Our packing customers are short of people to stack cartons, so I want us to build a collaborative palletizing robot arm. It comes as one complete station, with its controls and floor frame, that stands at the end of a conveyor. It fills two pallets in turn, one on each side, up to 1,200 mm square. Cartons start at 400 × 300 × 200 mm, and stacks go to 1.25 m off the floor with a gripper about 200 mm tall. Payload is 30 kg with the gripper, reach 1,700 mm, up to 10 cartons a minute over two shifts. Half a millimetre of repeatability is plenty.

The frame has to stay within 2.9 m wide and 1.75 m front to back, and the station under 600 kg. It stands in dry, dusty halls up to 30 °C and runs from one single-phase 230 V outlet, 3.3 kW at most. Grippers bolt to an ISO 9409-1-50-4-M6 flange and need 6 bar air and signals. A small 2D laser scanner, 250 g, rides near the tool, and the station must notice whether a pallet is in place. People walk past, so it has to obey a stop button and the site's own guard or area scanner. A power cut must drop neither the arm nor the carton.

We'd make about 200 a year, and I'd like to build one for under €15,000 without the gripper. We have our own machine shop, sheet-metal and welding bays, and assembly. Around us are foundries, forges, moulders, extruders, spring makers, platers, board houses, and suppliers of gears and motors. Tell me plainly where it falls short.

## Design

**What two pallets ask of the arm**

A pallet guide on each side keeps the pallet 500 mm from the middle, because the shoulder sweeps a radius of about 420. A 1,200 pallet then ends at 1,700. The farthest carton centre lies 1,550 out and 412 back, a radius of 1,604 mm.

A gantry over both pallets would span 3.4 m, against 2.9 allowed. An arm needs only its own foot. Cartons are set down level, so a sixth axis would add a drive and no use. A parallelogram would keep the tool level with one motor less, but its rods close against the links where people walk. I choose five axes: base, shoulder, elbow, wrist pitch and tool rotation. The wrist cancels shoulder and elbow, and the tool hangs plumb.

The links are 930 and 765 long. With the tool axis 226 to the side, full stretch is √(1,695² + 226²) = 1,710 mm. The shoulder stands 1,204 above the floor. At the farthest carton the wrist can rise 593 above the shoulder; less 178 of tool and 200 of gripper, that leaves a stack of about 1,420 mm.

**Controls under the arm**

A 902 mm cabinet behind the arm's pedestal would make the station about 1,875 deep, over the limit. So the cabinet goes under the arm, and a steel column passes through it. The mounting plate bears on the column and clears the sheet roof by 1 mm.

Stiffness sizes the column. A 200 × 8 square tube, 780 high, tilts under 945 N m so that the tool moves about 0.16 mm at 1,700. A 150 × 5 tube would give about 0.6.

The mass limit rules out ballast. Wide feet do that work: about 490 kg stands still, roughly 0.6 m inside the nearest line between feet, which gives about 2.9 kN m against 1.9 kN m in an emergency stop. If the shoulder's brake stops the arm alone, the reducer's friction adds to it: up to 1,692 / 0.7 = 2.4 kN m. Four floor anchors keep the station from creeping as the arm swings. The front beam is also the pallet stop.

**A motor beside each axis**

Power and bus cables must pass every joint but the last. The 85 mm frameless motor has a rotor bore of 24, too small for the 26 mm cable tube, so it can't sit on the axis. It stands 65.6 to the side and drives a hollow reducer by a toothed belt. Belt and reducer together bring 4,830 rpm down to 120°/s: 141 × 48/28 = 242 to 1.

In the three arm joints the brake sits on the reducer's input, so a braked arm doesn't hang on a belt. The motor stands on a thick aluminium ring that leads its heat into the housing. The wrist joints have smaller motors and strain wave reducers, with the brake on the motor. Each joint has an encoder on its output as well as on its rotor, because a belt stretches.

**Shoulder, elbow and wrist against their loads**

The payload asks 294 N × 1.695 m = 498 N m of the shoulder, and with the arm's own weight I estimate 945. The 170 mm cycloidal reducer is rated 690 and takes 1,237 at starts and stops. A strain wave unit for this torque would be about 214 across, and the 186 mm housing would have to grow with it. I accept the cycloidal unit: the arm meets 945 only in passing, and the brake closes when it stands. That brake gives 12 × 141 = 1,692 N m, 1.8 times the load.

The elbow needs 370 N m and is rated 373. The wrist needs 54 with the tool held level and the load's centre at the flange, and is rated 63. Their brakes hold 5 × 139 = 695 and 0.8 × 124 = 99 N m. The base lifts nothing. To reach 120°/s in 0.4 s with about 138 kg m² it needs some 720 N m, under the 900 that the controller allows it.

**Castings, tubes and covers at 200 a year**

The price aim decides much here. Housings, foot, elbow and cones are sand cast in A356 and milled or turned at their seats. Die-casting tools would be spread over too few pieces, and milling from solid would cut most of the metal away. Base and shoulder share a reducer, base and elbow share a motor, three joints share one power board, and both wrist housings are the same casting.

The links are drawn 6061 tube, 130 × 5 and 90 × 4, bonded to cast spigots. Welding would soften the T6 beside the seam. At 1,237 N m the upper lap sees 1.8 MPa of shear over 60 mm, and the bored tube about 33 MPa between its screw holes. The holes' edges see more: tube and bond have to be worked out for fatigue, and tested. The screws clock the lap and back the bond up.

Covers are moulded ABS with 1° of draft. The wrist and scanner covers come from one mould; the scanner's is drilled afterwards. The shoulder motor is longest and stands through its cover, so a cast aluminium lid closes that end and draws heat through a soft pad.

Frame and column are S235 tube and plate, welded and powder coated. The cabinet is folded 2 mm sheet, with a gasketed door and filter mats against carton dust.

**Power, signals and air**

A 3 kW supply gives 48 V for the drives, and a second one gives 24 V. Two power strands and one bus cable run from board to board through the hollow axes. They lie loose in the cable tubes and are held high above the board, which spreads the twist.

On a stop the controller brakes the arm under power. Half a second later the safety relay opens the brake line, the torque-off line and both contactors. The air valve keeps its state, so the gripper holds its carton for as long as the site's air pressure lasts, and after that by its own clamp or catch. Air and gripper signals run in an outside hose of 26 mm, with 1,200 of free length round the base. Two sensors in each pallet guide look for the pallet: one for its middle block and one, 202 mm farther back, for the rear block of a pallet that is only 800 from front to back. The controller reads the one that suits the pallet set on the screen.

**Building and servicing it**

The frame and column are welded and coated first, and the cabinet is lowered over the column. Motors are built on the bench. Joints go on from the base out: reducer, housing, brake, ring, belt and motor, then board and cables. The wrist is built separately and brought to the forearm. Covers come last.

With a cover off, motor, brake and board come out. Reducers can be changed too. A damaged tube can't be unbolted: the link is exchanged with its castings.

**Check against the brief**

- 30 kg at 1,700 mm: reach met, 1,710. Payload there is met only in passing; as a continuous load it is missed, 945 against 690 N m rated at the shoulder. The elbow has less than 1% to spare on an estimated load, so its rating isn't shown to suffice until the forearm is weighed. Must the arm carry 30 kg there all day? Then shoulder and elbow both need larger reducers and housings, and the shoulder a stronger motor: this one gives 5.2 × 242 × 75% = 944.
- Stack of 1.25 m: met, about 1.42 m at the farthest carton.
- Ten a minute: to be tested. Two 90° swings take about 2.3 s of the 6 s.
- Repeatability of 0.5 mm: to be tested. One step of the output encoder is 0.02 mm at full reach.
- Frame: met, 2,600 × 1,568 mm over the anchor pads.
- Mass under 600 kg: estimated at about 550, to be weighed.
- 3.3 kW: not shown yet, to be tested together with the pace. With 3.0 kW to the drives and about 0.1 for logic, only 0.2 would be left for losses, and supplies at about 90% lose 0.3. So the controller limits the drives to 2.6 kW: with the logic supply at its full 0.24, that is 2.84 / 0.9 = 3.2. The supplies' makers must confirm at least 2.84 / 3.3 = 86%, or the drives' limit has to come down.
- Two shifts at 30 °C: heat to be tested. The shoulder's 125 W over 4.4 W/K gives 28 K, so about 58 °C at the housing and 67 °C at the motor. A minute's touch can burn from 51 °C (ISO 13732-1), so the housing needs a warning sign, or a guard where people can lean on it. Its reducer's life is estimated at 9,000 hours, little over two years at two shifts, so it is a planned exchange.
- Dust: to be tested. Joints, cover edges and door are sealed and the fan's air is filtered, but I claim no IP rating. The shoulder's lid leaves 1 mm free on top of the ring inside it: a foam strip 1.5 thick closes that gap, and the lid still presses on the motor's pad. A grommet closes the scanner cable's hole.
- Flange: met, for grippers centred by its 31.5 mm pilot and for those that fit over the rim, which is turned to the standard's 63.
- Laser scanner: met, 170 + 80 = 250 g on the wrist's last cover, 284 mm above the flange. Air and signals: missed beside a tall stack, on which their hose may rub, as said below.
- Pallet sensing: met for pallets 1,200 or 1,000 from front to back with a middle block 145 wide, which the first sensor meets at least 20 mm inside its edges, and for those that are 800 that way. Their middle block lies about 150 mm in front of the first sensor, so the second one faces their rear block: against the front beam that pallet ends 212 behind the arm's axis, its rear block is 100 wide, and the sensor looks at 162.
- Stops and power cut: provided for, with a limit on the gripper; stopping times, brakes and the grip on a carton as the air runs down are to be tested, and the stop circuit's performance level (ISO 13849-1) worked out. A gripper that holds by air alone would drop its carton once the air runs out. A tank would only put that off, since a suction gripper draws air all the time. So I allow only grippers that hold the carton without air, by a clamp or catch that springs close, and the manual forbids all others.
- €15,000: not costed. Shared drives and boards, sand castings and stock tube serve it.

Other weak spots: there is no safety-rated force sensing, so full speed needs the site's guard or area scanner. At the 1,237 N m that the base's reducer can take, the shoulder casting's web would see an estimated 52 MPa, against about 60 that it endures. A crack there could drop the arm, so the controller limits the base to 900 N m, still above its 720: 52 × 900 / 1,237 = 38 MPa. The web still needs a fatigue test. The hose needs an estimated 1,190 of its 1,200 mm at the ends of travel. With the arm folded its loop stands out about 620 mm from the middle, while a stack begins at 500, so it may rub on the cartons of a tall stack. Here the design misses: the hose needs more length, and a spring retractor that keeps the loop within 500. The retractor's place and pull and the hose's length have to be worked out, and tested over the whole travel of base and shoulder. The wrist isn't rated for a full load held level once its centre lies more than about 30 mm beyond the flange, so the controller must keep a full load hanging plumb. The reducers' ratings must be confirmed with their supplier.

**Open points**

The model below doesn't have the longer hose with its retractor yet, nor the larger reducers that 30 kg at full reach all day would need. Its release waits for:
- the hose's length and its retractor, and the warning sign or guard for the hot shoulder housing
- the tests and sums named above, the reducers' ratings and the supplies' efficiency from their suppliers, the costing, and the answer on 30 kg at full reach all day

design.py (build123d, millimetres) builds the pieces and their assembly, and ends with product, the parts list, where each made piece names the folder of its shop programs. Its other words: bodies: what moves as one, the first standing still; joins: how the copies of a body hold; joints: a tree, each at 0 in the pose drawn; stops: copies that meet at the end of a range; couples: gears, screws, belts and cables; cables: drawn only; order: each copy with the way it comes from, and how far; show: about six seconds of the product at work; bends: pressed aside as the other moves; yearly: how many are made in a year; spec: the ratings, loads, sizes and flows of such a product; drives: what moves each axis; tools: tool points with their payload. Part 1 of 5:

FILE: design.py
"""Five-axis collaborative palletizing robot, 30 kg at 1,700 mm, on its control cabinet and floor frame."""

import math
from collections import defaultdict, namedtuple
from functools import cache
from types import SimpleNamespace as Sizes

from build123d import *


# ---------------------------------------------------------------- floor frame
DECK_Z = 150
DECK_T = 15
DECK_FRONT, DECK_BACK, DECK_HALF = -738, 700, 420
STATION_HALF = 1300
BEAM_W, BEAM_H, BEAM_WALL, BEAM_R = 150, 80, 5, 8
BEAM_Z = DECK_Z - DECK_T - BEAM_H
CROSS_X = (-130, 130, DECK_BACK - BEAM_W / 2)  # cross members under column and cabinet
PAD_W, PAD_T = 80, 20  # tapped pads of the levelling feet
BEAM_FOOT_Y, RAIL_FOOT_X = 1220, (-480, DECK_BACK - BEAM_W / 2)
GUIDE_W, GUIDE_WALL, GUIDE_R, GUIDE_X0, GUIDE_RAMP = 80, 4, 8, -250, 30  # a guide on each rail keeps the stack clear of the shoulder's sweep
# Two sensors hang under covers on each guide, and look through windows: one at a pallet's middle block, the other at the rear block of a pallet 800 deep; their cables run on inside the rail
SENSORS = ((-40, -300), (162, -340))  # each sensor's x, and where its cable leaves the rail
SENSOR_WINDOW, SENSOR_HATCH, SENSOR_WAY, SENSOR_DROP = 24, 50, 32, 35
SENSOR_SIZE, SENSOR_SCREWS = (32, 20, 12), [(-12.7, 0), (12.7, 0)]
COVER_L, COVER_W, COVER_T, COVER_SCREWS = 84, 62, 3, [(-34, 0), (34, 0)]
# The four corner pads reach out from under the frame: each is drilled through with the station in place, and clamped between two nuts on an M12 floor anchor
ANCHOR_OUT, ANCHOR_HOLE, ANCHOR_EDGE = 40, 14, 25
GUIDE_HOLES = [(-706, 430), (-706, 462), (-665, 600)]  # for pallet guides

# ---------------------------------------------------------------- cabinet and column
SHEET, BEND_R, SHEET_BREAK = 2, 2, 0.4
CAB_FRONT, CAB_BACK, CAB_HALF, CAB_H = -242, 660, 215, 819
SLOPE_X, SLOPE = 187, 18
CAB_LIP = 36  # bottom flange
DOOR_X0, DOOR_X1, DOOR_Z0, DOOR_Z1 = 80, 620, 46, 710
DOOR_HEAD = 60  # from the sloping top down to the door
DOOR_GAP, DOOR_RIM = 3, 12
FRAME_OUT, FRAME_IN, FRAME_DEEP = 14, 24, 14  # the tray behind the opening, from the door's edge and its inside
GASKET_W, GASKET_H, GASKET_IN, GASKET_HINGE = 15, 20, 6, 22  # the door squeezes it by 30%; beside the hinges it lies so much further in
COLUMN_W, COLUMN_WALL, COLUMN_R = 200, 8, 16
SOLE_W, SOLE_T, HEAD_W, HEAD_T = 340, 20, 216, 20  # the column's plates
PLATE_W, PLATE_T, PLATE_CORNER = 220, 40, 1
ROOF_GAP = 1  # the mounting plate bears on the column, never on the cabinet's sheet
PLATE_Z = DECK_Z + CAB_H + ROOF_GAP
CABLE_WAY, COLUMN_PORT_Z = 60, 520
ENTRY_THREAD, ENTRY_AIR, ENTRY_SIGNAL, ENTRY_HARNESS = 32, (-6, -3.5), (-5, 6), 4  # the lines' places in the column's cable entry
AIR_D, SIGNAL_D = 10, 5
GROMMET_X = -222  # in the deck, for the sensors' cables
GROMMETS = {"Deck grommet": (20, 12, DECK_T), "Rail grommet": (20, 4, BEAM_WALL), "Air grommet": (16, AIR_D, SHEET), "Valve grommet": (8, 4, SHEET)}  # hole, bore and wall
COLUMN_H = CAB_H + ROOF_GAP - SOLE_T - HEAD_T
SOLE_BOLTS = [(x, y) for x in (-140, 0, 140) for y in (-140, 0, 140) if x or y]
HEAD_BOLTS = [(x, y) for x in (-65, 65) for y in (-65, 65)]
CAB_SCREWS = [(x, y) for x in (-205, 160, 635) for y in (-190, 190)]
DECK_EARTH, SOLE_EARTH = (260, -100), (135, -70)
HINGE_IN, HINGE_Z, LOCK_X, LOCK_Z = 6, (120, 380, 640), 576, 330
HINGE_SCREWS = [(12, -17), (12, 17)]  # from the pin
CAM_PLAY, CAM_RAMP = 0.05, 2.5
PANEL_X0, PANEL_X1, PANEL_Z0, PANEL_Z1, PANEL_T, PANEL_OFF = 112, 605, 70, 550, 4, 20  # control panel in the cabinet
SCREEN_W, SCREEN_H, SCREEN_S, SCREEN_RIM, BUTTON_S = 320, 240, 220, 18, 420  # along the slope
FAN_X, FAN_Z, VENT_X, VENT_Z = 330, 650, -150, 170
MAT_W, MAT_T = 120, 10  # a filter mat lies over fan and vent; the fan blows in, so that no dust is drawn through a seam

# ---------------------------------------------------------------- arm
FOOT_H, FOOT_TOP_R, FOOT_BASE_R, FOOT_RIM_R, FOOT_RIM_T = 80, 103, 115, 119, 12
FOOT_BOLTS, FOOT_BOLT_R, FOOT_RECESS = 6, 100, 20
FOOT_ROOM_R, FOOT_ROOF, FOOT_DOWEL_R, FOOT_PARTING = 86, 24, 99, 10.5
HOSE_PAD_W, HOSE_PAD_TOP, HOSE_PAD_Y, HOSE_Z = 86, 47, -116, 29
HOSE_PLATE_W, HOSE_PLATE_H, HOSE_PLATE_T, HOSE_SCREWS = 80, 30, 6, (33, 8)
HOSE_D = 26
MARK_W, MARK_L, MARK_DEEP = 2.5, 6, 1  # the notch over the hose pad, by which J1's zero is set
UPPER_ARM, FOREARM = 930, 765
UPPER_DROP, FORE_DROP = 11.2, 57.2  # both links' angles below level, folded for shipping
ELBOW_R, ELBOW_OFFSET, ELBOW_BEND, ELBOW_NECK = 76, 82, 80, 150
ELBOW_WALL, ELBOW_FLANGE = 6, 23
JOINT_GAP = 1
CAP_WALL, CAP_DRAFT = 3, 1
CAP_ROOT = CAP_WALL / 2  # radius where a boss or ring meets a cap's top
CAP_SEAL, CAP_GAP = 4, 2.9  # a square foam strip on the cast rim, which the cap squeezes by over a quarter
FIT = 0.04  # play of a pilot, taken off the spigot
LAP_FIT = 0.15  # play of a spigot in a bored tube, which the epoxy fills
BOND = 0.05  # play of a bonded seat
PRESS = 0.02  # a dowel's seat is so much under size
SLOT_FIT, SLOT_RUN = 0.02, 3  # a dowel's play in a slot, across and along
EDGE_BREAK = 0.5  # chamfer on machined edges that a hand meets
TOOL_PLATE_D, TOOL_PLATE_T = 114, 10
TOOL_HUB_D, TOOL_SHAFT_D, TOOL_FLANGE_D, TOOL_FLANGE_T, TOOL_LENGTH = 86, 28, 63, 8, 98
TOOL_ROOT = 4

# Each tube's ends are bored, and bonded to their spigots with structural epoxy, which the arm's peak moments shear by about 2 MPa; a ring of screws clocks each lap and backs the bond up
UPPER_TUBE = Sizes(d=130, wall=5, bore=121, start=245, lap=60, screw=5, screws=16, spigot_wall=6)
FORE_TUBE = Sizes(d=90, wall=4, bore=83, start=190, lap=50, screw=4, screws=12, spigot_wall=6)
UPPER_TUBE.length = UPPER_ARM - ELBOW_NECK - UPPER_TUBE.start
FORE_TUBE.length = 438
CONE_LAND, CONE_WALL, UPPER_CONE_WALL = 14, 7, 10  # the upper cone's wall feeds its shoulder as the casting freezes
BAND_AT, BAND_W, BAND_T = 16, 14, 0.8  # from each tube's end; the bands hide the tubes' screws

# Drive trains in three sizes, along z from the joint's seam, the motor toward +x
HTD5 = Sizes(pitch=5, line=0.57, groove=3.2, depth=2.1, width=25, back=1.7, large=48, small=28, centres=65.6, bore=14, flange=50, key=(5, 20), keyseat=3, set_screw=(4, 5), pilot=5)
HTD3 = Sizes(pitch=3, line=0.38, groove=1.9, depth=1.2, width=9, back=1.2, large=56, small=36, centres=47, bore=8, flange=38, key=(2, 8), keyseat=1.2, set_screw=(3, 6), pilot=3)
MOTOR_85 = dict(d=97, bore=85, front=12, shield=10, winding=8, air=2, gap_d=50, rotor_bore=24, bearing=(17, 35, 10), lip_d=29, collar_d=22, pilot_d=50, screw=5, pcd=66,
                tie=3, brake_h=0, ears=48, lead_d=4.5, lead_angle=202, lead_lanes=(-7.5, 0, 7.5), notch=23)
MOTOR_56 = dict(d=66, bore=56, front=8, shield=7, winding=5, air=1, gap_d=32, rotor_bore=15, bearing=(10, 22, 6), lip_d=18.5, collar_d=13, pilot_d=34, screw=4, pcd=45,
                tie=2.5, brake_h=19, brake_d=42, brake_pcd=34, brake_bore=8, brake_screw=3, ears=32, lead_d=4, lead_angle=205, lead_lanes=(0,), notch=0, lead_hole=5.5)
# The arm's three joints have their brake on the reducer's input, so that no load hangs on a belt, and their motor on a ring that leads its heat into the housing
ARM_DRIVE = dict(shares="Large", belt=HTD5, bolts=12, carrier_bolts=16, input_d=44, input_bore=28, input_screw=4, input_pcd=36, tube_d=26, tube_bore=22,
                 post=5, post_h=40, motor_angles=(68, 54), board_angles=(160, 100), plate_t=8)
LARGE = Sizes(name="Large", d=170, flange=52, case_d=140, case_h=68, carrier_d=130, height=80, spigot_d=100, pilot_d=94, bolt=8, case_pcd=155, carrier_pcd=114, dowel=6,
              brake=Sizes(h=22, pcd=84), seat=Sizes(d=160, bore=130), ratio=141, web=18, post_r=72.5, plate_r=85, motor=Sizes(stack=78, **MOTOR_85), **ARM_DRIVE)
MEDIUM = Sizes(name="Medium", d=140, flange=42, case_d=114, case_h=54, carrier_d=104, height=66, spigot_d=90, pilot_d=78, bolt=6, case_pcd=127, carrier_pcd=92, dowel=5,
               brake=Sizes(h=20, pcd=69), seat=Sizes(d=136, bore=106), ratio=139, web=16, post_r=60.5, plate_r=70, motor=Sizes(stack=44, **MOTOR_85), **ARM_DRIVE)
SMALL = Sizes(name="Small", shares="Small", d=110, flange=18, case_d=92, case_h=24, carrier_d=85, height=34, spigot_d=40, pilot_d=60, bolt=4, bolts=8, carrier_bolts=8, case_pcd=102, carrier_pcd=75, dowel=3,
              input_d=42, input_bore=26, input_screw=3, input_pcd=34, tube_d=22, tube_bore=18, web=8, ratio=80, belt=HTD3, brake=None, seat=None,
              post=4, post_across=8, post_h=20, post_r=48, motor_angles=(72, 52), board_angles=(135,), plate_r=54.5, plate_t=5, motor=Sizes(stack=20, **MOTOR_56))
SEAT_SCREWS, SEAT_DOWELS, SEAT_GRIP, SEAT_GAP, SEAT_FIT = (43, 114, 146), (130,), 32, 66, 0.1  # angles to either side; the belt runs out through the gap
STOP_X, STOP_D, STOP_THROW = 6, 12, 1.5  # two eccentrics push the motor's plate out until the belt is taut, and stop it from creeping back
END_PLAY, ENCODER_GAP = 0.2, 0.5  # under a motor's floating bearing; between the output encoder's ring and its head
RING_H, RING_SCREW = 6, (3, 4)  # that ring slides on to a shoulder and is held by a set screw, so that it comes off again
SENSOR_LEAD = (30, 140)  # radius and angle at which the winding sensor's lead leaves an end shield
SEAL_CORD, SEAL_ROOM, SEAL_W = 3, 2.65, 4  # an X-ring in each joint's gap, squeezed by 12%
SPIGOT, LAND, HUB_Z = 4, 2, 1.5
# Each swing of J1 bends the webs to and fro: they are haunched to the wall and ribbed to the neck, and the reducer's land and the motor's seat are sunk into them with round corners
WEB_SINK, WEB_ROOT, SEAT_ROOT, HAUNCH, RIB_T = 2.5, 4, 1, 12, 12
DRIVES = {g.name: g for g in (LARGE, MEDIUM, SMALL)}
for g in DRIVES.values():
    g.seat_z = g.height + g.web  # machined faces on the web
    g.floor_z = g.seat_z + LAND
    g.plate_z = g.seat_z + g.post_h
    g.deck_z = g.plate_z + g.plate_t
    g.belt_z = g.plate_z - 3.5 - g.belt.width
    g.input_z = g.belt_z - 1 + g.belt.pilot
    g.mouth_r, g.seal_d = g.d / 2 + 1.5, g.d + 2 * SEAL_ROOM
    g.split = (-3, STOP_X + STOP_D / 2) if g.seat else (5, 8)  # the fixed plate ends and the sliding one begins
    m = g.motor
    m.stack_z = m.front + m.air + m.winding
    m.case_h = m.stack_z + m.stack + m.winding + m.air + 3
    m.top = m.case_h + m.shield
    m.lead_z = m.stack_z + m.stack + math.ceil(m.winding / 2)  # the leads leave the upper end winding, at the case's open end

# Bolt circles of the arm cones
UPPER_JOINT = Sizes(spigot_d=66, bolt=8, bolts=12, case_pcd=90, dowel=6, flange=16)
FORE_JOINT = Sizes(spigot_d=40, bolt=6, bolts=8, case_pcd=56, dowel=5, flange=10)

# Housings: collar radius, bulge (offset, radius, start, rise of its underside), neck (side, height, length, radius), the rim's corners (x, z), the cap's top, its rounding and its raised panel
BASE = Sizes(drive=LARGE, r=102, bulge=(40, 95, 59, 11), side=-1, neck_z=114, neck_l=122, neck_r=91, neck_wall=23, wall=6, blend=12, seats=[LARGE],
             rim=((-95, 207), (-87, 199), (-48, 199), (85, 128)), top=251, crown=12, step=0, cap_posts=4, cap_post=95, ribs=(-58, 58))
SHOULDER = Sizes(drive=LARGE, r=93, bulge=(39, 88, 59, 11), side=1, neck_z=128, neck_l=148, neck_r=86, neck_wall=23, wall=6, blend=0, seats=[UPPER_JOINT],
                 rim=((-32, 112), (14, 222)), top=240, crown=1.5, step=0, cap_posts=4, cap_post=90, ribs=(-48, 48))
ELBOW = Sizes(drive=MEDIUM, r=78, bulge=(52, 72, 49, 12), side=-1, neck_z=88, neck_l=110, neck_r=74, neck_wall=19, wall=6, blend=6, seats=[FORE_JOINT],
              rim=((-26, 168), (60, 112)), top=232, crown=10, step=0, cap_posts=4, cap_post=90, ribs=(-42, 42))
WRIST = Sizes(drive=SMALL, r=61, bulge=(31, 57, 33, 7), side=-1, neck_z=70, neck_l=76, neck_r=57, neck_wall=19, wall=5, blend=5, seats=[SMALL, FORE_JOINT],
              rim=((-18, 132), (52, 90)), top=152, crown=6, step=2, cap_posts=2, cap_post=75, ribs=())
STEP_INSET = 8  # of the raised panel on a wrist cap's top
LID_H, LID_ROUND, LID_INSET, LID_SKIRT, LID_STEP, LID_SCREW_Z, LID_SCREWS = 44, 12, 1, 30, 2.5, 19, (50, 130, 230, 310)
LID_WALL, LID_RING, LID_RIB = 4, 24, 6.5  # the cap's ring is thickened to the last at each screw
LID_LEAD = 1  # the lid's lead-in, which clears a radius of that size round the ring's foot
# The lid is aluminium and cools the shoulder's motor, through an arched boss and a soft pad on the end shield
LID_PAD = Sizes(r=35, w=12, arc=200, free=4, fitted=3)
LID_SEAL = Sizes(inset=5.8, w=2, free=1.5)  # a foam strip on top of the cap's ring, where the lid leaves 1 mm
MOTOR_AIR = 3  # between that motor and the plastic cap
UPPER_CONE = Sizes(joint=UPPER_JOINT, r=SHOULDER.neck_r, tube=UPPER_TUBE, wall=UPPER_CONE_WALL, length=UPPER_TUBE.start - SHOULDER.neck_l)
FORE_CONE = Sizes(joint=FORE_JOINT, r=ELBOW.neck_r, tube=FORE_TUBE, wall=CONE_WALL, length=FORE_TUBE.start - ELBOW.neck_l)
WRIST_CONE = Sizes(joint=FORE_JOINT, r=WRIST.neck_r, tube=FORE_TUBE, wall=CONE_WALL, length=FOREARM - FORE_TUBE.start - FORE_TUBE.length - WRIST.neck_l)

# The harness is three strands: plus, minus and bus. Their diameters, and their places side by side in a cable tube
TRUNK = Sizes(d=(6, 6, 5), lanes=(-7.5, 0, 7))
BRANCH = Sizes(d=(3, 3, 5), lanes=(-5.2, -0.7, 4.8))

# The boards, about the joint's axis: a power board in J1 to J3 and a driver board in J4 and J5
# A plug is (x, y, turn) of the middle of its pins. heat: the block (x, y, length, width, height) whose soft pad the bridges lie on, and that pad's free thickness
BOARD_LIFT, HOLDER_LIFT, HOLDER_T, HOLDER_RIM, HOLDER_BAR = 12, 35, 3, 9, 12
HOLDER_THROAT = 0.9  # a keyhole's mouth, as a share of its strand's diameter
MEGA_FIT_2, MEGA_FIT_6, MICRO_FIT_6 = [(3.48, -5.62, 1.8)], [(8.18, -5.62, 1.8)], [(-6, -2.44, 1.02), (6, -2.44, 1.02)]  # x, y and diameter of the Molex sockets' pegs
POWER_BOARD = Sizes(name="Power board", prefix="Power ", r=69, x0=-58, x1=-2, notch=12, t=2, holes=[(-22, 61), (-22, -61), (-55, 34), (-55, -34)], held=2, post_notch=6, harness=TRUNK,
                    plugs={"plus": (-46.2, -5.5, 0), "minus": (-46.2, 8, 0), "U": (-9.5, -19.5, 0), "V": (-9.5, -33.5, 0), "W": (-9.5, -47.5, 0), "wrist power": (-45, 22, 180),
                           "axis bus": (-20.5, 42, 90), "link bus": (-31.5, 42, 90), "rotor encoder": (-6.5, 30, -90), "output encoder": (-6.5, 18.5, -90), "winding": (-6.5, 40, -90), "brake": (-6.5, 48, -90)},
                    pegs={"wrist power": MEGA_FIT_2, "axis bus": MICRO_FIT_6, "link bus": MICRO_FIT_6}, heat=(-49, -31, 22, 35, 10), pad=2.5, holder_r=69, holder_x0=-28, link_x=None)
DRIVER_BOARD = Sizes(name="Driver board", prefix="", r=52, x0=-44, x1=8, notch=17, t=1.6, holes=[(1, 44), (1, -44), (-36, 24), (-36, -24)], held=4, post_notch=0, harness=BRANCH,
                     plugs={"link power": (-34, -9, 180), "axis power": (-23, -9, 180), "motor": (-1, -28, 90), "axis bus": (-14, 33, 90), "link bus": (-27, 25, 90),
                            "brake": (-13, 44.5, 0), "rotor encoder": (2.5, 32, -90), "output encoder": (-4, 21.5, 180)},
                     pegs={"link power": MEGA_FIT_2, "axis power": MEGA_FIT_2, "motor": MEGA_FIT_6, "axis bus": MICRO_FIT_6, "link bus": MICRO_FIT_6},
                     heat=(-24, -28, 16, 20, 8), pad=4, holder_r=55, holder_x0=-55, link_x=-50.5)
BOARDS = {b.name: b for b in (POWER_BOARD, DRIVER_BOARD)}
LARGE.board, MEDIUM.board, SMALL.board = POWER_BOARD, POWER_BOARD, DRIVER_BOARD

# Scanner on the last cap
SCANNER_W, SCANNER_H, SCANNER_HOOD_D, SCANNER_HOOD_H, SCANNER_LIFT = 52, 34, 46, 34, 24
SCANNER_PANEL = (34, 19, 1)  # width, height and depth of the lamps' window in its front
BRACKET_W, BRACKET_X, BRACKET_FOOT, BRACKET_H, BRACKET_T = 50, 7, 64, 56, 3
BRACKET_SCREWS = [(46, -9), (30, 9)]
BACKING_X, BACKING_W, BACKING_T = 39, 64, 3  # a tapped plate under the cap spreads the bracket's load
GROMMETS["Scanner grommet"] = (8, 4, CAP_WALL)  # for the scanner's cable, in the cap

# ---------------------------------------------------------------- where the joints stand
X, Y, Z = Vector(1, 0, 0), Vector(0, 1, 0), Vector(0, 0, 1)


def frame(origin, z, x):
    return Plane(origin, x_dir=x, z_dir=z).location


def neck_face(h):
    """On a housing's neck, z pointing out of it."""
    return frame((h.side * h.neck_l, 0, h.neck_z), X * h.side, Z)


def polar(r, degrees):
    return r * math.cos(math.radians(degrees)), r * math.sin(math.radians(degrees))


UPPER_WAY = Vector(-1, 0, 0).rotate(Axis.Y, -UPPER_DROP)
FORE_WAY = Vector(1, 0, 0).rotate(Axis.Y, FORE_DROP)
AT_FOOT = Pos(0, 0, PLATE_Z + PLATE_T)
AT_J1 = frame((0, 0, PLATE_Z + PLATE_T + FOOT_H), Z, Y)
AT_J2 = frame((AT_J1 * neck_face(BASE)).position, -Y, UPPER_WAY)
AT_J3 = frame(AT_J2.position + UPPER_WAY * UPPER_ARM - Y * (SHOULDER.neck_z - ELBOW_OFFSET), Y, -FORE_WAY)
AT_ELBOW = frame(AT_J3.position, Y, -UPPER_WAY)
AT_J4 = frame(AT_J3.position + FORE_WAY * FOREARM + Y * (ELBOW.neck_z - WRIST.neck_z), Y, FORE_WAY)
AT_J5 = frame(AT_J4.position - Y * WRIST.neck_l - Z * WRIST.neck_z, Z, -Y)
AT_UPPER_TUBE = AT_J2 * neck_face(SHOULDER) * Pos(0, 0, UPPER_TUBE.start - SHOULDER.neck_l)
AT_FORE_TUBE = AT_J3 * neck_face(ELBOW) * Pos(0, 0, FORE_TUBE.start - ELBOW.neck_l)
ELBOW_END = frame((ELBOW_NECK, 0, -ELBOW_OFFSET), X, Z)
UP, DOWN = (Align.CENTER, Align.CENTER, Align.MIN), (Align.CENTER, Align.CENTER, Align.MAX)


# ================================================================ threads, holes and turned sections
PITCH = {2.5: 0.45, 3: 0.5, 4: 0.7, 5: 0.8, 6: 1, 8: 1.25, 10: 1.5, 12: 1.75, 16: 2, 20: 1.5, 22: 1.5, 32: 1.5}  # fine from M20
CLEAR = {2.5: 2.9, 3: 3.4, 4: 4.5, 5: 5.5, 6: 6.6, 8: 9, 10: 11, 12: 13.5}
HEAD = {2.5: 4.5, 3: 5.5, 4: 7, 5: 8.5, 6: 10, 8: 13, 10: 16, 12: 18}
BUTTON = {3: (5.7, 1.65), 4: (7.6, 2.2), 5: (9.5, 2.75), 6: (10.5, 3.3)}
ACROSS = {3: 5.5, 4: 7, 5: 8, 16: 24, 22: 27}
LENGTHS = (6, 8, 10, 12, 16, 20, 25, 30, 35, 40, 45, 50, 55, 60, 65)
FLIP = Rot(180, 0, 0)

# kind: drill, tap, ream, slot (along the x of its place), spot (flat-bottomed) or sink (countersink, d at the face). Each place has z pointing out of the face.
Holes = namedtuple("Holes", "kind d depth places through", defaults=[False])


def screw_length(d, grip):
    return next(n for n in LENGTHS if n >= grip + 1.5 * d)


def tap_depth(d, grip):
    return math.ceil(screw_length(d, grip) - grip + 1.5 * PITCH[d])


def tap_drill(d):
    return round(d - PITCH[d], 2 if d < 3 else 1)


def reamer_drill(d):
    return round(round(d) - 0.2, 1)


def pilot_depth(holes):
    return holes.depth + math.ceil(2.5 * PITCH[holes.d])


def circle_of(pcd, count, z=0, start=None):
    """Places on a bolt circle; without a start they lie half a step off the x axis."""
    start = 180 / count if start is None else start
    return [Pos(*polar(pcd / 2, start + 360 * k / count), z) for k in range(count)]


def flipped(places):
    return [p * FLIP for p in places]


def radial(r, z, angles):
    return [frame((*polar(r, a), z), Vector(*polar(1, a)), Z) for a in angles]


def over_dowels(d, depth, places, through=False):
    """A round hole locates the piece on one dowel, and a slot in line with it clocks it on the other, however their distance scatters."""
    first, second = places
    return [Holes("ream", d, depth, [first], through), Holes("slot", d + SLOT_FIT, depth, [frame(second.position, way(second), second.position - first.position)], through)]


def drill(*patterns):
    """Cuts holes into the piece that is being built."""
    for holes in patterns:
        above = 3 if holes.through or holes.kind == "spot" else 0
        floors = [p * Pos(0, 0, -holes.depth) for p in holes.places]
        if holes.kind == "slot":
            with BuildSketch(*floors, mode=Mode.PRIVATE) as sketch:
                SlotCenterToCenter(SLOT_RUN, holes.d)
            extrude(sketch.sketch, amount=holes.depth + above, mode=Mode.SUBTRACT)
            continue
        with Locations(*floors):
            if holes.kind == "sink":
                Cone(holes.d / 2 - holes.depth, holes.d / 2 + 0.5, holes.depth + 0.5, align=UP, mode=Mode.SUBTRACT)
            else:
                Cylinder(holes.d / 2, holes.depth + above, align=UP, mode=Mode.SUBTRACT)
        if holes.kind == "tap" and not holes.through:
            with Locations(*holes.places):
                Cylinder(tap_drill(holes.d) / 2, pilot_depth(holes), align=DOWN, mode=Mode.SUBTRACT)
        if holes.kind == "ream" and not holes.through:
            with Locations(*holes.places):
                Cylinder(reamer_drill(holes.d) / 2, holes.depth + 0.5, align=DOWN, mode=Mode.SUBTRACT)


def chamfered(*corners):
    """An outline of (r, z); a third number chamfers that corner."""
    points = []
    for k, corner in enumerate(corners):
        here = Vector(*corner[:2])
        near = [Vector(*corners[k - 1][:2]), Vector(*corners[(k + 1) % len(corners)][:2])]
        points += [tuple(here + (n - here).normalized() * corner[2])[:2] for n in near] if len(corner) > 2 else [corner]
    return points


def turned(section, mode=Mode.ADD):
    """Revolves a section about z, in the piece that is being built."""
    with BuildSketch(Plane.XZ, mode=Mode.PRIVATE) as sketch:
        Polygon(*section, align=None)
    revolve(sketch.sketch, Axis.Z, mode=mode)


def ring(outer, inner, z0, z1, mode=Mode.ADD):
    turned([(inner / 2, z0), (outer / 2, z0), (outer / 2, z1), (inner / 2, z1)], mode)


def block(x0, x1, y0, y1, z0, z1, mode=Mode.ADD):
    with Locations((x0, y0, z0)):
        Box(x1 - x0, y1 - y0, z1 - z0, align=Align.MIN, mode=mode)


def hexagon(across, z0, z1, mode=Mode.ADD):
    with BuildSketch(Plane.XY.offset(z0), mode=Mode.PRIVATE) as sketch:
        RegularPolygon(across / 2, 6, major_radius=False)
    extrude(sketch.sketch, amount=z1 - z0, mode=mode)


def case_bolts(j, z=0):
    return circle_of(j.case_pcd, j.bolts, z)


def case_dowel(j, z=0):
    return Pos(-j.case_pcd / 2, 0, z)


def seat_holes(j, at=Location()):
    """Where a reducer's case or an arm cone is bolted down and clocked."""
    return [Holes("tap", j.bolt, tap_depth(j.bolt, j.flange), [at * p for p in case_bolts(j)]), Holes("ream", j.dowel - PRESS, 2 * j.dowel, [at * case_dowel(j)])]


def lead_in(d, at=Location()):
    """A 0.5 chamfer at the mouth of a bore."""
    with Locations(at * Pos(0, 0, -1)):
        Cone(d / 2 - 0.5, d / 2 + 1, 1.5, align=UP, mode=Mode.SUBTRACT)


def rims(part):
    """The outlines of a piece's underside and top."""
    faces = part.faces().filter_by(Plane.XY).sort_by(Axis.Z)
    return faces[0].outer_wire(), faces[-1].outer_wire()


def break_rims(part):
    chamfer([edge for rim in rims(part) for edge in rim.edges()], EDGE_BREAK)


# ================================================================ outer bodies
def egg(r, offset, bulge_r):
    """A circle about the joint and a smaller one toward +x, joined by tangents."""
    turn = math.degrees(math.acos((r - bulge_r) / offset))
    (ax, ay), (bx, by) = polar(r, turn), polar(bulge_r, turn)
    with BuildSketch(mode=Mode.PRIVATE) as sketch:
        with BuildLine():
            ThreePointArc((ax, ay), (-r, 0), (ax, -ay))
            Line((ax, -ay), (offset + bx, -by))
            ThreePointArc((offset + bx, -by), (offset + bulge_r, 0), (offset + bx, by))
            Line((offset + bx, by), (ax, ay))
        make_face()
    return sketch.sketch


def plan(h, z, inset=0):
    """A housing's outline at height z."""
    return Pos(0, 0, z) * egg(h.r - inset, h.bulge[0], h.bulge[1] - inset)


def beside(points, normals, distance):
    """A run of straight lines, moved along their normals."""
    mitres = [normals[0], *[(a + b) / (1 + a.dot(b)) for a, b in zip(normals, normals[1:])], normals[-1]]
    return [p + n * distance for p, n in zip(points, mitres)]


def below_rim(h, lift=0, reach=300):
    """All that lies under the stepped line where housing and cap meet; lift is square to that line."""
    rim = [Vector(x, z) for x, z in [(-reach, h.rim[0][1]), *h.rim, (reach, h.rim[-1][1])]]
    line = [(p.X, p.Y) for p in beside(rim, [(b - a).normalized().rotate(Axis.Z, 90) for a, b in zip(rim, rim[1:])], lift)]
    with BuildPart(mode=Mode.PRIVATE) as block:
        with BuildSketch(Plane.XZ):
            Polygon((-reach, -reach), (reach, -reach), *line[::-1], align=None)
        extrude(amount=reach, both=True)
    return block.part


def housing_body(h, stock=0):
    """Collar, bulge and neck, before the rim is cut; stock lengthens collar and neck."""
    offset, bulge_r, start, rise = h.bulge
    with BuildPart(mode=Mode.PRIVATE) as bulge:
        extrude(Pos(0, 0, start - rise) * egg(h.r - 0.2, offset, bulge_r), amount=h.top + 10 - start + rise)
        under = bulge.faces().sort_by(Axis.Z)[0]
        chamfer(under.edges(), offset, rise, reference=under)
    with BuildPart(mode=Mode.PRIVATE) as body:
        with Locations((0, 0, JOINT_GAP - stock)):
            Cylinder(h.r, h.top + 20, align=UP)
        with BuildSketch(Plane((0, 0, h.neck_z), x_dir=-Z, z_dir=X * h.side)):
            Circle(h.neck_r)
        extrude(amount=h.neck_l + stock)
        if h.blend:
            fillet(body.edges().filter_by(GeomType.BSPLINE), h.blend)
        add(bulge.part)
    return body.part


def cap_body(h, inset=0):
    """The cap's drafted outside, or with inset the room in it; it starts a little under the rim."""
    low = min(z for _, z in h.rim) - 5 - inset
    middle = (h.rim[0][1] + h.rim[-1][1]) / 2
    with BuildPart(mode=Mode.PRIVATE) as body:
        extrude(plan(h, low, inset - (middle - low) * math.tan(math.radians(CAP_DRAFT))), amount=h.top - h.step - inset - low, taper=CAP_DRAFT)
        fillet(body.faces().sort_by(Axis.Z)[-1].edges(), max(h.crown - inset, 1))
        if h.step:
            extrude(plan(h, h.top - h.step - inset, STEP_INSET + inset / 2), amount=h.step, taper=30)
    return body.part


def lid_crown(wall=0, below=0):
    """The raised middle of the lid, from below its rim; with wall, the room in it."""
    with BuildPart(mode=Mode.PRIVATE) as body:
        extrude(plan(SHOULDER, -below, LID_INSET + LID_STEP + wall), amount=LID_H - wall + below, taper=CAP_DRAFT)
        fillet(body.faces().sort_by(Axis.Z)[-1].edges(), LID_ROUND - wall)
    return body.part


def elbow_body(inset=0):
    """The upper arm's elbow end: a quarter bend off the joint's face, then a taper to the tube; with inset, the room in it."""
    r, straight = ELBOW_R - inset, ELBOW_OFFSET - ELBOW_BEND
    with BuildPart(mode=Mode.PRIVATE) as body:
        Cylinder(r, straight, align=DOWN)
        with BuildSketch(Plane.XY.offset(-straight)):
            Circle(r)
        revolve(axis=Axis((ELBOW_BEND, 0, -straight), -Y), revolution_arc=90)
        with Locations(frame((ELBOW_BEND, 0, -ELBOW_OFFSET), X, -Z)):
            Cone(r, UPPER_TUBE.d / 2 - inset * 1.25, ELBOW_NECK - ELBOW_BEND - inset * 1.5, align=UP)
    return body.part


# ================================================================ castings of the arm
def pairs(g, angles, z=0):
    """Places on the circle of posts, at each angle to either side of the motor."""
    return [Pos(*polar(g.post_r, side * a), z) for a in angles for side in (1, -1)]


def posts(g, z=0):
    """The places of a cap's posts, the pair nearest the motor first."""
    return pairs(g, (g.motor_angles[0], g.board_angles[0]), z)


def web_taps(g, z=0):
    """Where the motor's seat, or a wrist's posts, are screwed to the web."""
    return pairs(g, SEAT_SCREWS if g.seat else g.motor_angles + g.board_angles, z)


def carrier_bolts(g, z):
    return circle_of(g.carrier_pcd, g.carrier_bolts, z)


def carrier_dowel(g, z):
    return Pos(-g.carrier_pcd / 2, 0, z)


def bulge_room(h):
    """Under the web, the reducer's room widens into the bulge."""
    g, (offset, bulge_r, start, rise) = h.drive, h.bulge
    with BuildPart(mode=Mode.PRIVATE) as room:
        extrude(Pos(0, 0, start + h.wall) * egg(g.mouth_r - HAUNCH - 1, offset, bulge_r - h.wall), amount=g.height - WEB_SINK - start - h.wall)
        fillet(room.edges().filter_by(Plane.XY), 3)
        if h is ELBOW:  # its long floor is dished like the underside, so that no lump stands on the collar
            with Locations((offset, 0, start + h.wall)):
                Cone(bulge_r - offset, bulge_r - h.wall - 5, rise, align=DOWN)
    return room.part


def housing_room(h, stock=0, beyond=30):
    """What the core forms: the reducer's room under the web, the motor's over it, and the neck's."""
    g = h.drive
    land, mouth, pilot = g.carrier_d / 2 + 1, g.mouth_r - stock / 2, g.pilot_d / 2 - stock
    under_web = ([(g.mouth_r, g.height - WEB_SINK, HAUNCH), (pilot, g.height - WEB_SINK)] if g.seat
                 else [(g.mouth_r, g.height + LAND, 3), (land + 1, g.height + LAND), (land - stock / 2, g.height - stock), (pilot, g.height - stock, 0.5)])
    with BuildPart(mode=Mode.PRIVATE) as neck:
        with Locations(neck_face(h) * Pos(0, 0, -h.neck_wall)):
            Cylinder(h.neck_r - h.wall - 1, h.neck_l - h.neck_wall, align=DOWN)
        fillet(neck.faces().sort_by(Axis.X)[-1 if h.side > 0 else 0].edges(), 3)
        Cylinder(g.mouth_r + h.wall if h.ribs else h.neck_l + 20, g.floor_z + 3.5, align=UP, mode=Mode.SUBTRACT)
        for y in h.ribs:
            block(-h.neck_l, h.neck_l, y - RIB_T / 2, y + RIB_T / 2, 0, g.floor_z, Mode.SUBTRACT)
    with BuildPart(mode=Mode.PRIVATE) as room:
        extrude(plan(h, g.floor_z, h.wall), amount=h.top + beyond - g.floor_z)
        fillet(room.faces().sort_by(Axis.Z)[0].edges(), 3)
        add(neck.part)
        if g.seat and h.side < 0:
            add(bulge_room(h))
        turned(chamfered((0, -beyond), (mouth, -beyond), (mouth, SEAL_W - 1), (g.mouth_r, SEAL_W + JOINT_GAP), *under_web, (g.pilot_d / 2 - stock, g.floor_z + 1), (0, g.floor_z + 1)))
        with Locations(neck_face(h) * Pos(0, 0, beyond)):
            Cylinder(h.seats[0].spigot_d / 2 - stock, beyond + h.neck_wall + 5, align=DOWN)
    return room.part


def post_holes(g):
    if g.seat:
        return Holes("tap", g.post, tap_depth(g.post, SEAT_GRIP), web_taps(g, g.seat_z))
    return Holes("tap", g.post, g.web, flipped(web_taps(g, g.height + LAND)), True)


def housing_holes(h):
    g = h.drive
    through = g.web + LAND
    spots = [] if g.seat else [Holes("spot", HEAD[g.bolt] + 2, LAND, carrier_bolts(g, g.floor_z)), Holes("spot", g.post_across + 3, LAND, web_taps(g, g.floor_z))]
    return [Holes("drill", CLEAR[g.bolt], through, flipped(carrier_bolts(g, g.height)), True),
            Holes("ream", g.dowel - PRESS, 2 * g.dowel, flipped([carrier_dowel(g, g.height)])),
            post_holes(g), *spots,
            *[holes for j in h.seats for holes in seat_holes(j, neck_face(h))]]


def zero_mark(r, at):
    """A notch in the edge of radius r, on the x of at and below its z = 0."""
    with BuildSketch(at * Pos(r - MARK_DEEP + 2 * MARK_W, 0), mode=Mode.PRIVATE) as sketch:
        SlotOverall(4 * MARK_W, MARK_W)
    extrude(sketch.sketch, amount=-MARK_L, mode=Mode.SUBTRACT)


def land_d(g):
    return g.carrier_d + 1 + 2 * WEB_ROOT


def sunk_land(d, root, at):
    """A flat recess with a round corner, its floor on at."""
    with BuildPart(mode=Mode.PRIVATE) as recess:
        Cylinder(d / 2, root + LAND, align=UP)
        fillet(recess.edges().group_by(Axis.Z)[0], root)
    add(at * recess.part, mode=Mode.SUBTRACT)


def housing(h):
    g = h.drive
    with BuildPart() as part:
        add(housing_body(h))
        add(below_rim(h), mode=Mode.INTERSECT)
        add(housing_room(h), mode=Mode.SUBTRACT)
        ring(g.seal_d, 0, 0, JOINT_GAP + SEAL_W, Mode.SUBTRACT)
        lead_in(g.seal_d, Pos(0, 0, JOINT_GAP) * FLIP)
        if g.seat:
            sunk_land(land_d(g), WEB_ROOT, Pos(0, 0, g.height) * FLIP)
            lead_in(g.pilot_d, Pos(0, 0, g.height) * FLIP)
            sunk_land(g.seat.d, SEAT_ROOT, Pos(0, 0, g.seat_z))
        if h is BASE:
            zero_mark(h.r, frame((0, 0, JOINT_GAP), -Z, Y))
        lead_in(h.seats[0].spigot_d, neck_face(h))
        drill(*housing_holes(h))
    return part.part


@cache
def make_base_housing():
    return housing(BASE)


@cache
def make_shoulder_housing():
    return housing(SHOULDER)


@cache
def make_elbow_housing():
    return housing(ELBOW)


@cache
def make_wrist_housing():
    return housing(WRIST)


HOSE_PAD = frame((0, HOSE_PAD_Y, HOSE_Z), -Y, X)
FOOT_DOWELS = circle_of(2 * FOOT_DOWEL_R, 2, start=30)
HOSE_PLATE_SCREWS = [Pos(a * HOSE_SCREWS[0], b * HOSE_SCREWS[1]) for a in (-1, 1) for b in (-1, 1)]


def foot_bolts(z):
    return circle_of(2 * FOOT_BOLT_R, FOOT_BOLTS, z, start=0)


def foot_body(stock=0):
    """The foot as cast; stock lies on the sole, the top, the bore and the hose pad."""
    roof, bore, parting = FOOT_H - FOOT_ROOF, LARGE.spigot_d / 2, FOOT_PARTING
    slope, half, face = (FOOT_BASE_R - FOOT_TOP_R) / (FOOT_H - FOOT_RIM_T), HOSE_PAD_W / 2, HOSE_PAD_Y - stock
    with BuildPart(mode=Mode.PRIVATE) as pad:
        with BuildSketch(Plane.XY.offset(parting)):
            Polygon((-half - 1, face - stock / 3), (half + 1, face - stock / 3), (half + 1, -94), (-half - 1, -94), align=None)
        with BuildSketch(Plane.XY.offset(HOSE_PAD_TOP)):
            Polygon((-half, face), (half, face), (half, -94), (-half, -94), align=None)
        loft()
    with BuildPart(mode=Mode.PRIVATE) as body:
        turned(chamfered((FOOT_ROOM_R, -stock), (FOOT_RIM_R - (parting + stock) / 30, -stock), (FOOT_RIM_R, parting), (FOOT_RIM_R - 1.5, FOOT_RIM_T), (FOOT_BASE_R, FOOT_RIM_T),
                         (FOOT_TOP_R - slope * stock, FOOT_H + stock), (bore - stock, FOOT_H + stock), (bore - stock, roof), (FOOT_ROOM_R, roof, 5)))
        add(pad.part)
        with BuildSketch(Plane.XY.offset(FOOT_RIM_T)):
            with PolarLocations(FOOT_BOLT_R + 15, FOOT_BOLTS):
                SlotCenterToCenter(30, FOOT_RECESS)
        extrude(amount=FOOT_H, taper=-1.2, mode=Mode.SUBTRACT)
    return body.part


def foot_holes():
    return [Holes("drill", CLEAR[10], FOOT_RIM_T, foot_bolts(FOOT_RIM_T), True), Holes("spot", HEAD[10] + 2, LAND, foot_bolts(FOOT_RIM_T)),
            *over_dowels(8, 12, flipped(FOOT_DOWELS)), *seat_holes(LARGE, Pos(0, 0, FOOT_H)),
            Holes("drill", 24, 34, [HOSE_PAD], True), Holes("tap", 4, tap_depth(4, HOSE_PLATE_T), [HOSE_PAD * p for p in HOSE_PLATE_SCREWS])]


def faced_foot():
    with BuildPart(mode=Mode.PRIVATE) as part:
        add(foot_body())
        block(-HOSE_PAD_W, HOSE_PAD_W, HOSE_PAD_Y - 10, HOSE_PAD_Y, -1, HOSE_PAD_TOP, Mode.SUBTRACT)
    return part.part


@cache
def make_foot():
    with BuildPart() as part:
        add(faced_foot())
        break_rims(part)
        lead_in(LARGE.spigot_d, Pos(0, 0, FOOT_H))
        zero_mark(FOOT_TOP_R, frame((0, 0, FOOT_H), Z, -Y))
        drill(*foot_holes())
    return part.part


def lap_r(t):
    return (t.bore - LAP_FIT) / 2


def tube_screws(t, r, z):
    return radial(r, z, [360 * (k + 0.5) / t.screws for k in range(t.screws)])


def lap_holes(t, at):
    """The screws through a tube into the spigot that starts at that place."""
    return Holes("tap", t.screw, t.spigot_wall + 1, [at * p for p in tube_screws(t, lap_r(t), BAND_AT)], True)


def elbow_room(stock=0, beyond=30):
    t = UPPER_TUBE
    with BuildPart(mode=Mode.PRIVATE) as room:
        add(elbow_body(ELBOW_WALL))
        block(-100, 200, -100, 100, -ELBOW_FLANGE, 10, Mode.SUBTRACT)
        with Locations(ELBOW_END * Pos(0, 0, -25)):
            Cylinder(lap_r(t) - t.spigot_wall, t.lap + 25 + beyond, align=UP)
        ring(MEDIUM.spigot_d - 2 * stock, 0, -ELBOW_FLANGE - 5, beyond)
    return room.part


def elbow_holes():
    return [*seat_holes(MEDIUM), lap_holes(UPPER_TUBE, ELBOW_END)]


@cache
def make_elbow():
    t = UPPER_TUBE
    with BuildPart() as part:
        add(elbow_body())
        with Locations(ELBOW_END):
            Cylinder(lap_r(t), t.lap, align=UP)
        chamfer(part.faces().sort_by(Axis.X)[-1].edges(), 1)
        add(elbow_room(), mode=Mode.SUBTRACT)
        lead_in(MEDIUM.spigot_d)
        drill(*elbow_holes())
    return part.part


def cone_outside(c):
    """From the bore at the pilot round the outside to the mouth of the spigot."""
    j, t = c.joint, c.tube
    return [(j.spigot_d / 2 - 4, -SPIGOT), ((j.spigot_d - FIT) / 2, -SPIGOT, 0.5), ((j.spigot_d - FIT) / 2, 0), (c.r, 0, 0.5), (c.r, CONE_LAND), (t.d / 2, c.length),
            (lap_r(t), c.length), (lap_r(t), c.length + t.lap, 1), (lap_r(t) - t.spigot_wall, c.length + t.lap)]


def cone_inside(c):
    """The cored room, from the mouth down to the bore."""
    j, t = c.joint, c.tube
    mouth, floor = lap_r(t) - t.spigot_wall, j.flange + LAND
    return [(mouth, c.length - 8), (t.d / 2 - c.wall + (c.r - t.d / 2) * 0.2, c.length - 20), (c.r - c.wall - 2, floor + 4), (c.r - c.wall - 6, floor), (j.spigot_d / 2 - 4, floor)]


def cone_section(c):
    return chamfered(*cone_outside(c), *cone_inside(c))


def cone_holes(c):
    j = c.joint
    return [Holes("drill", CLEAR[j.bolt], j.flange + LAND, flipped(case_bolts(j)), True), Holes("ream", j.dowel, j.flange + LAND, flipped([case_dowel(j)]), True),
            Holes("spot", HEAD[j.bolt] + 2, LAND, case_bolts(j, j.flange + LAND)), lap_holes(c.tube, Pos(0, 0, c.length))]


def cone(c):
    with BuildPart() as part:
        turned(cone_section(c))
        drill(*cone_holes(c))
    return part.part


@cache
def make_upper_cone():
    return cone(UPPER_CONE)


@cache
def make_forearm_cone():
    return cone(FORE_CONE)


@cache
def make_wrist_cone():
    return cone(WRIST_CONE)


SUNK = 0.25  # of the tube screws' heads, so that the bands lie flat over them


def tube_holes(t):
    places = [p for z in (BAND_AT, t.length - BAND_AT) for p in tube_screws(t, t.d / 2, z)]
    mouth = 2.24 * t.screw + 2 * SUNK
    return [Holes("sink", mouth, (mouth - CLEAR[t.screw]) / 2, places), Holes("drill", CLEAR[t.screw], t.wall + 1, places, True)]


def tube_section(t):
    raw, bore, deep = t.d / 2 - t.wall, t.bore / 2, t.lap + 1
    return chamfered((bore, 0, 0.5), (t.d / 2, 0), (t.d / 2, t.length), (bore, t.length, 0.5), (bore, t.length - deep), (raw, t.length - deep - 1), (raw, deep + 1), (bore, deep))


def arm_tube(t):
    with BuildPart() as part:
        turned(tube_section(t))
        drill(*tube_holes(t))
    return part.part


@cache
def make_upper_tube():
    return arm_tube(UPPER_TUBE)


@cache
def make_forearm_tube():
    return arm_tube(FORE_TUBE)


# ================================================================ caps
def cap_seat(h):
    """Height of the posts' tops, on which the cap rests."""
    return h.drive.deck_z + h.cap_post


def cap_wells(h, mode):
    """Added: the bosses under the top. Subtracted: the screws' wells and holes in them."""
    g, z = h.drive, cap_seat(h)
    well, deep = BUTTON[g.post][0] / 2 + 0.6, h.top - z - CAP_WALL
    with Locations(*posts(g, z)[:h.cap_posts]):
        if mode == Mode.ADD:
            Cone(well + 2.2, well + 2.5, deep + 0.5, align=UP)
        else:
            Cylinder(CLEAR[g.post] / 2, CAP_WALL + 1, align=UP, mode=mode)
    if mode == Mode.SUBTRACT:
        with Locations(*posts(g, z + CAP_WALL)[:h.cap_posts]):
            Cone(well, well + 0.3, deep + 1, align=UP, mode=mode)


def cap(h):
    with BuildPart() as part:
        add(cap_body(h))
        add(cap_body(h, CAP_WALL), mode=Mode.SUBTRACT)
        add(below_rim(h, CAP_GAP), mode=Mode.SUBTRACT)
        cap_wells(h, Mode.ADD)
        if h in (BASE, ELBOW):  # the four deep bosses
            bosses = part.faces(Select.LAST).filter_by(GeomType.CONE).filter_by(lambda f: f.bounding_box().size.Z < h.top - cap_seat(h))
            fillet(bosses.edges().filter_by(GeomType.LINE, reverse=True).filter_by_position(Axis.Z, cap_seat(h) + 1, h.top), CAP_ROOT)
        cap_wells(h, Mode.SUBTRACT)
    return part.part

def make_cap_seal(h):
    """Drawn at its free thickness."""
    with BuildPart() as part:
        extrude(plan(h, 0, 0.3), amount=h.top)
        extrude(plan(h, 0, 0.3 + CAP_SEAL), amount=h.top, mode=Mode.SUBTRACT)
        add(below_rim(h, CAP_SEAL), mode=Mode.INTERSECT)
        add(below_rim(h), mode=Mode.SUBTRACT)
    return part.part


@cache
def make_base_cap():
    return cap(BASE)


@cache
def make_elbow_cap():
    return cap(ELBOW)


@cache
def make_wrist_cap():
    return cap(WRIST)


def scanner_cap_holes():
    return [Holes("drill", CLEAR[3], CAP_WALL + 1, [Pos(x, y, WRIST.top) for x, y in BRACKET_SCREWS], True), Holes("drill", GROMMETS["Scanner grommet"][0], CAP_WALL + 1, [Pos(-14, 0, WRIST.top)], True)]


@cache
def make_scanner_cap():
    with BuildPart() as part:
        add(make_wrist_cap())
        drill(*scanner_cap_holes())
    return part.part


def lid_screws(z, inset):
    """Square to the lid's skirt, whose rim lies at height z: two round the collar and two round the bulge."""
    offset, bulge_r = SHOULDER.bulge[:2]
    inset += LID_INSET + LID_SCREW_Z * math.tan(math.radians(CAP_DRAFT))
    return [Pos(x, 0) * radial(r - inset, z + LID_SCREW_Z, [a])[0] for a in LID_SCREWS for x, r in [(0, SHOULDER.r) if 90 < a < 270 else (offset, bulge_r)]]


def lid_ring_holes():
    return [Holes("drill", 2.3, LID_RIB + 1, lid_screws(SHOULDER.top, LID_WALL + 0.2), True)]


def lid_holes():
    return [Holes("drill", 3.2, LID_WALL + 1, lid_screws(0, 0), True)]


def shoulder_cap_moulding():
    """The shoulder's motor is longest: it stands through the cap, and a lid on a ring covers its end."""
    h, m, inset = SHOULDER, LARGE.motor, LID_INSET + LID_WALL + 0.2
    way_r = m.d / 2 + MOTOR_AIR
    with BuildPart() as ring_wall:
        extrude(plan(h, h.top, inset), amount=LID_RING, taper=CAP_DRAFT)
        extrude(plan(h, h.top, inset + 3.4), amount=LID_RING, taper=-CAP_DRAFT, mode=Mode.SUBTRACT)
    with BuildPart() as part:
        add(cap(h))
        add(ring_wall.part)
        with Locations(*[Pos(p.position.X, p.position.Y, h.top) for p in lid_screws(0, LID_WALL + 0.2 + LID_RIB - 2.9)]):
            Cone(3.3, 2.9, LID_RING - 0.5, align=UP)
        top = lambda: part.faces().filter_by(Plane.XY).filter_by_position(Axis.Z, h.top - 0.1, h.top + 0.1).sort_by(SortBy.AREA)
        fillet(top()[-1].outer_wire().edges(), CAP_ROOT)
        fillet(top()[0].inner_wires()[0].edges(), LID_LEAD)
        with Locations((h.drive.belt.centres, 0, h.top - CAP_WALL - 1)):
            Cone(way_r, way_r + 0.2, CAP_WALL + 2, align=UP, mode=Mode.SUBTRACT)
            for r, at in ((13, polar(way_r + 1, SENSOR_LEAD[1] + 8)), (26, polar(way_r + 17, m.lead_angle + 4))):  # the sensors' and the phase leads' ways down
                with Locations(at):
                    Cone(r, r + 0.2, CAP_WALL + 2, align=UP, mode=Mode.SUBTRACT)
    return part.part


@cache
def make_shoulder_cap():
    with BuildPart() as part:
        add(shoulder_cap_moulding())
        drill(*lid_ring_holes())
    return part.part


LID_BOSS = Pos(LARGE.belt.centres, 0, LARGE.deck_z + LARGE.motor.top + LID_PAD.fitted - SHOULDER.top)


def lid_pad_outline():
    with BuildLine(mode=Mode.PRIVATE) as middle:
        CenterArc((0, 0), LID_PAD.r, -LID_PAD.arc / 2, LID_PAD.arc)
    with BuildSketch(mode=Mode.PRIVATE) as sketch:
        SlotArc(middle.wire(), LID_PAD.w)
    return sketch.sketch


def lid_casting(stock=0):
    """Stock lies on the rim and on the boss."""
    with BuildPart(mode=Mode.PRIVATE) as part:
        extrude(plan(SHOULDER, -stock, LID_INSET), amount=LID_SKIRT + stock, taper=CAP_DRAFT)
        fillet(part.faces().sort_by(Axis.Z)[-1].edges(), LID_STEP - 0.5)
        add(lid_crown(0, stock))
        add(lid_crown(LID_WALL, stock), mode=Mode.SUBTRACT)
        extrude(LID_BOSS * Pos(0, 0, -stock) * lid_pad_outline(), amount=LID_H - LID_WALL / 2 - LID_BOSS.position.Z + stock, dir=Z, taper=-3)
        fillet(part.faces().filter_by_position(Axis.Z, LID_H - LID_WALL - 0.1, LID_H - LID_WALL + 0.1).sort_by(SortBy.AREA)[-1].inner_wires()[0].edges(), 2)
    return part.part


@cache
def make_shoulder_lid():
    with BuildPart() as part:
        add(lid_casting())
        extrude(plan(SHOULDER, 0, LID_INSET + LID_WALL), amount=LID_RING + 1, mode=Mode.SUBTRACT)
        chamfer(part.faces().sort_by(Axis.Z)[0].inner_wires()[0].edges(), LID_LEAD)
        drill(*lid_holes())
    return part.part


# ================================================================ motors and what carries them, all; a motor's z = 0 is the top of its plate
def motor_screws(m, z=0):
    return circle_of(m.pcd, 4, z)


def tie_screws(m, z):
    return circle_of((m.d + m.bore) / 2, 4, z)


def brake_screws(m, z):
    return circle_of(m.brake_pcd, 3, z, start=0)


def encoder_screws(m, z):
    return circle_of(m.ears, 2, z)


def lead_way(m):
    """On the case's outside, x along the motor."""
    return radial(m.d / 2, m.lead_z, [m.lead_angle])[0]


def motor_case_section(g):
    m = g.motor
    _, seat, width = m.bearing
    bore = (m.bore + BOND) / 2
    return chamfered((m.lip_d / 2, -3), (m.pilot_d / 2 - 0.1, -3, 0.5), (m.pilot_d / 2 - 0.1, 0), (m.d / 2, 0, 0.5), (m.d / 2, m.case_h, 0.3), (bore, m.case_h, 0.3), (bore, m.stack_z),
                     (m.bore / 2 - 2, m.stack_z), (m.bore / 2 - 2, m.front), (seat / 2, m.front, 0.5), (seat / 2, m.front - width - END_PLAY), (m.lip_d / 2, m.front - width - END_PLAY))


def motor_case_holes(g):
    m = g.motor
    lead = [] if m.notch else [Holes("drill", m.lead_hole, (m.d - m.bore) / 2 + 3, [lead_way(m)], True)]
    return [Holes("tap", m.screw, m.front, flipped(motor_screws(m)), True), Holes("tap", m.tie, tap_depth(m.tie, m.shield), tie_screws(m, m.case_h)), *lead]


def notch_floor(m):
    return m.stack_z + m.stack


def lead_notch(m, floor, mode):
    """Open at the case's rim: the three phase leads stand out from the stator, and slide down into it with their bush as the stator goes in."""
    with Locations(Rot(0, 0, m.lead_angle)):
        block(m.bore / 4, m.d, -m.notch / 2, m.notch / 2, floor, m.top, mode)


def end_shield_section(g):
    m = g.motor
    seat, floor = m.bearing[1] + BOND / 2, m.bearing[2] - 3
    return chamfered((seat / 2, -3, 0.5), (m.bore / 2, -3, 0.5), (m.bore / 2, 0), (m.d / 2, 0, 0.3), (m.d / 2, m.shield, 0.3), (m.lip_d / 2, m.shield), (m.lip_d / 2, floor), (seat / 2, floor))


def end_shield_holes(g):
    m = g.motor
    ties = Holes("drill", CLEAR[m.tie], m.shield, tie_screws(m, m.shield), True)
    if m.brake_h:
        return [ties, Holes("tap", m.brake_screw, m.shield + 3, brake_screws(m, m.shield), True)]
    return [ties, Holes("tap", 2.5, 7, encoder_screws(m, m.shield)), Holes("drill", 2.5, m.shield + 3, [Pos(*polar(*SENSOR_LEAD), m.shield)], True)]


def pulley_span(g):
    """Bottom and top of the small pulley, in the motor's frame."""
    return g.belt_z - g.deck_z - 1.5, g.belt_z - g.deck_z + g.belt.width + 1.5


def rotor_shaft_section(g):
    m = g.motor
    (low, high), end = pulley_span(g), m.top + m.brake_h - 1
    pulley, seat, collar, rotor = (g.belt.bore - 0.02) / 2, (m.bearing[0] + 0.01) / 2, m.collar_d / 2, (m.rotor_bore - BOND) / 2
    tail = [(seat, m.top + HUB_Z, 0.3), ((m.brake_bore - FIT) / 2, m.top + HUB_Z), ((m.brake_bore - FIT) / 2, end, 0.5)] if m.brake_h else [(seat, end, 0.5)]
    return chamfered((0, low), (pulley, low, 0.5), (pulley, high), (seat, high, 0.3), (seat, m.front), (collar, m.front), (collar, m.stack_z - 3), (rotor + 2, m.stack_z - 3, 0.3), (rotor + 2, m.stack_z),
                     (rotor, m.stack_z), (rotor, m.stack_z + m.stack, 0.3), (collar, m.stack_z + m.stack), (collar, m.case_h - 3), (seat, m.case_h - 3), *tail, (0, end))


def brake_flat(m):
    """(x, from z, to z) of the flat in the brake's hub."""
    return m.brake_bore / 2 - 1, m.top + HUB_Z + 1, m.top + m.brake_h


def keyseat(g):
    """The floor of the seat for the small pulley's key (DIN 6885), x along the shaft."""
    return frame((g.belt.bore / 2 - g.belt.keyseat, 0, sum(pulley_span(g)) / 2), X, Z)


def cable_tube_section(g):
    """Pressed 0.03 tight into the reducer's output side; it keeps the harness off the fast input, and carries the output encoder's ring on its end."""
    r, seat, top = g.tube_d / 2, (g.tube_d - 1 - FIT) / 2, g.deck_z - ENCODER_GAP
    return chamfered((g.tube_bore / 2, -SPIGOT - 2, 0.8), (r + 2, -SPIGOT - 2, 0.3), (r + 2, -SPIGOT), (r + 0.515, -SPIGOT), (r + 0.515, 5), (r, 7), (r, top - RING_H), (seat, top - RING_H),
                     (seat, top, 0.3), (g.tube_bore / 2, top, 0.5))


def turned_piece(section, *holes):
    with BuildPart() as part:
        turned(section)
        drill(*holes)
    return part.part


@cache
def make_motor_case(size):
    g = DRIVES[size]
    with BuildPart() as part:
        turned(motor_case_section(g))
        if g.motor.notch:
            lead_notch(g.motor, notch_floor(g.motor), Mode.SUBTRACT)
        drill(*motor_case_holes(g))
    return part.part


@cache
def make_end_shield(size):
    g = DRIVES[size]
    return turned_piece(end_shield_section(g), *end_shield_holes(g))


@cache
def make_rotor_shaft(size):
    g = DRIVES[size]
    width, length = g.belt.key
    with BuildPart() as part:
        turned(rotor_shaft_section(g))
        if g.motor.brake_h:
            x, z0, z1 = brake_flat(g.motor)
            block(x, x + 2, -10, 10, z0, z1, Mode.SUBTRACT)
        with BuildSketch(keyseat(g)):
            SlotOverall(length, width)
        extrude(amount=width, mode=Mode.SUBTRACT)
    return part.part


@cache
def make_cable_tube(size):
    return turned_piece(cable_tube_section(DRIVES[size]))


def head_screws(g, z):
    return [Pos(-g.tube_d / 2 - 11, y, z) for y in (-9, 9)]


def belt_stops(g, z):
    return [Pos(STOP_X, side * math.sqrt(g.post_r ** 2 - STOP_X ** 2), z) * Rot(0, 0, 90 * side) for side in (1, -1)]


def motor_seat_section(g):
    inner, outer = g.seat.bore / 2, (g.seat.d - SEAT_FIT) / 2
    return chamfered((inner, 0, 0.5), (outer, 0, SEAT_ROOT), (outer, g.post_h, 0.5), (inner, g.post_h, 0.5))


def seat_gap_floor(g):
    return g.belt_z - g.seat_z - 4


def motor_seat_holes(g):
    top = g.post_h
    return [Holes("drill", CLEAR[g.post], top, web_taps(g, top), True), Holes("spot", 10, top - SEAT_GRIP, web_taps(g, top)), Holes("tap", g.post, 10, pairs(g, g.motor_angles + g.board_angles, top)),
            Holes("tap", 4, 10, belt_stops(g, top)), Holes("ream", 4 - PRESS, 9, pairs(g, SEAT_DOWELS, top))]


@cache
def make_motor_seat(size):
    """Piloted in the housing's web; its faces take heat paste."""
    g = DRIVES[size]
    with BuildPart() as part:
        turned(motor_seat_section(g))
        block(0, g.seat.d, -SEAT_GAP / 2, SEAT_GAP / 2, seat_gap_floor(g), g.post_h + 1, Mode.SUBTRACT)
        drill(*motor_seat_holes(g))
    return part.part
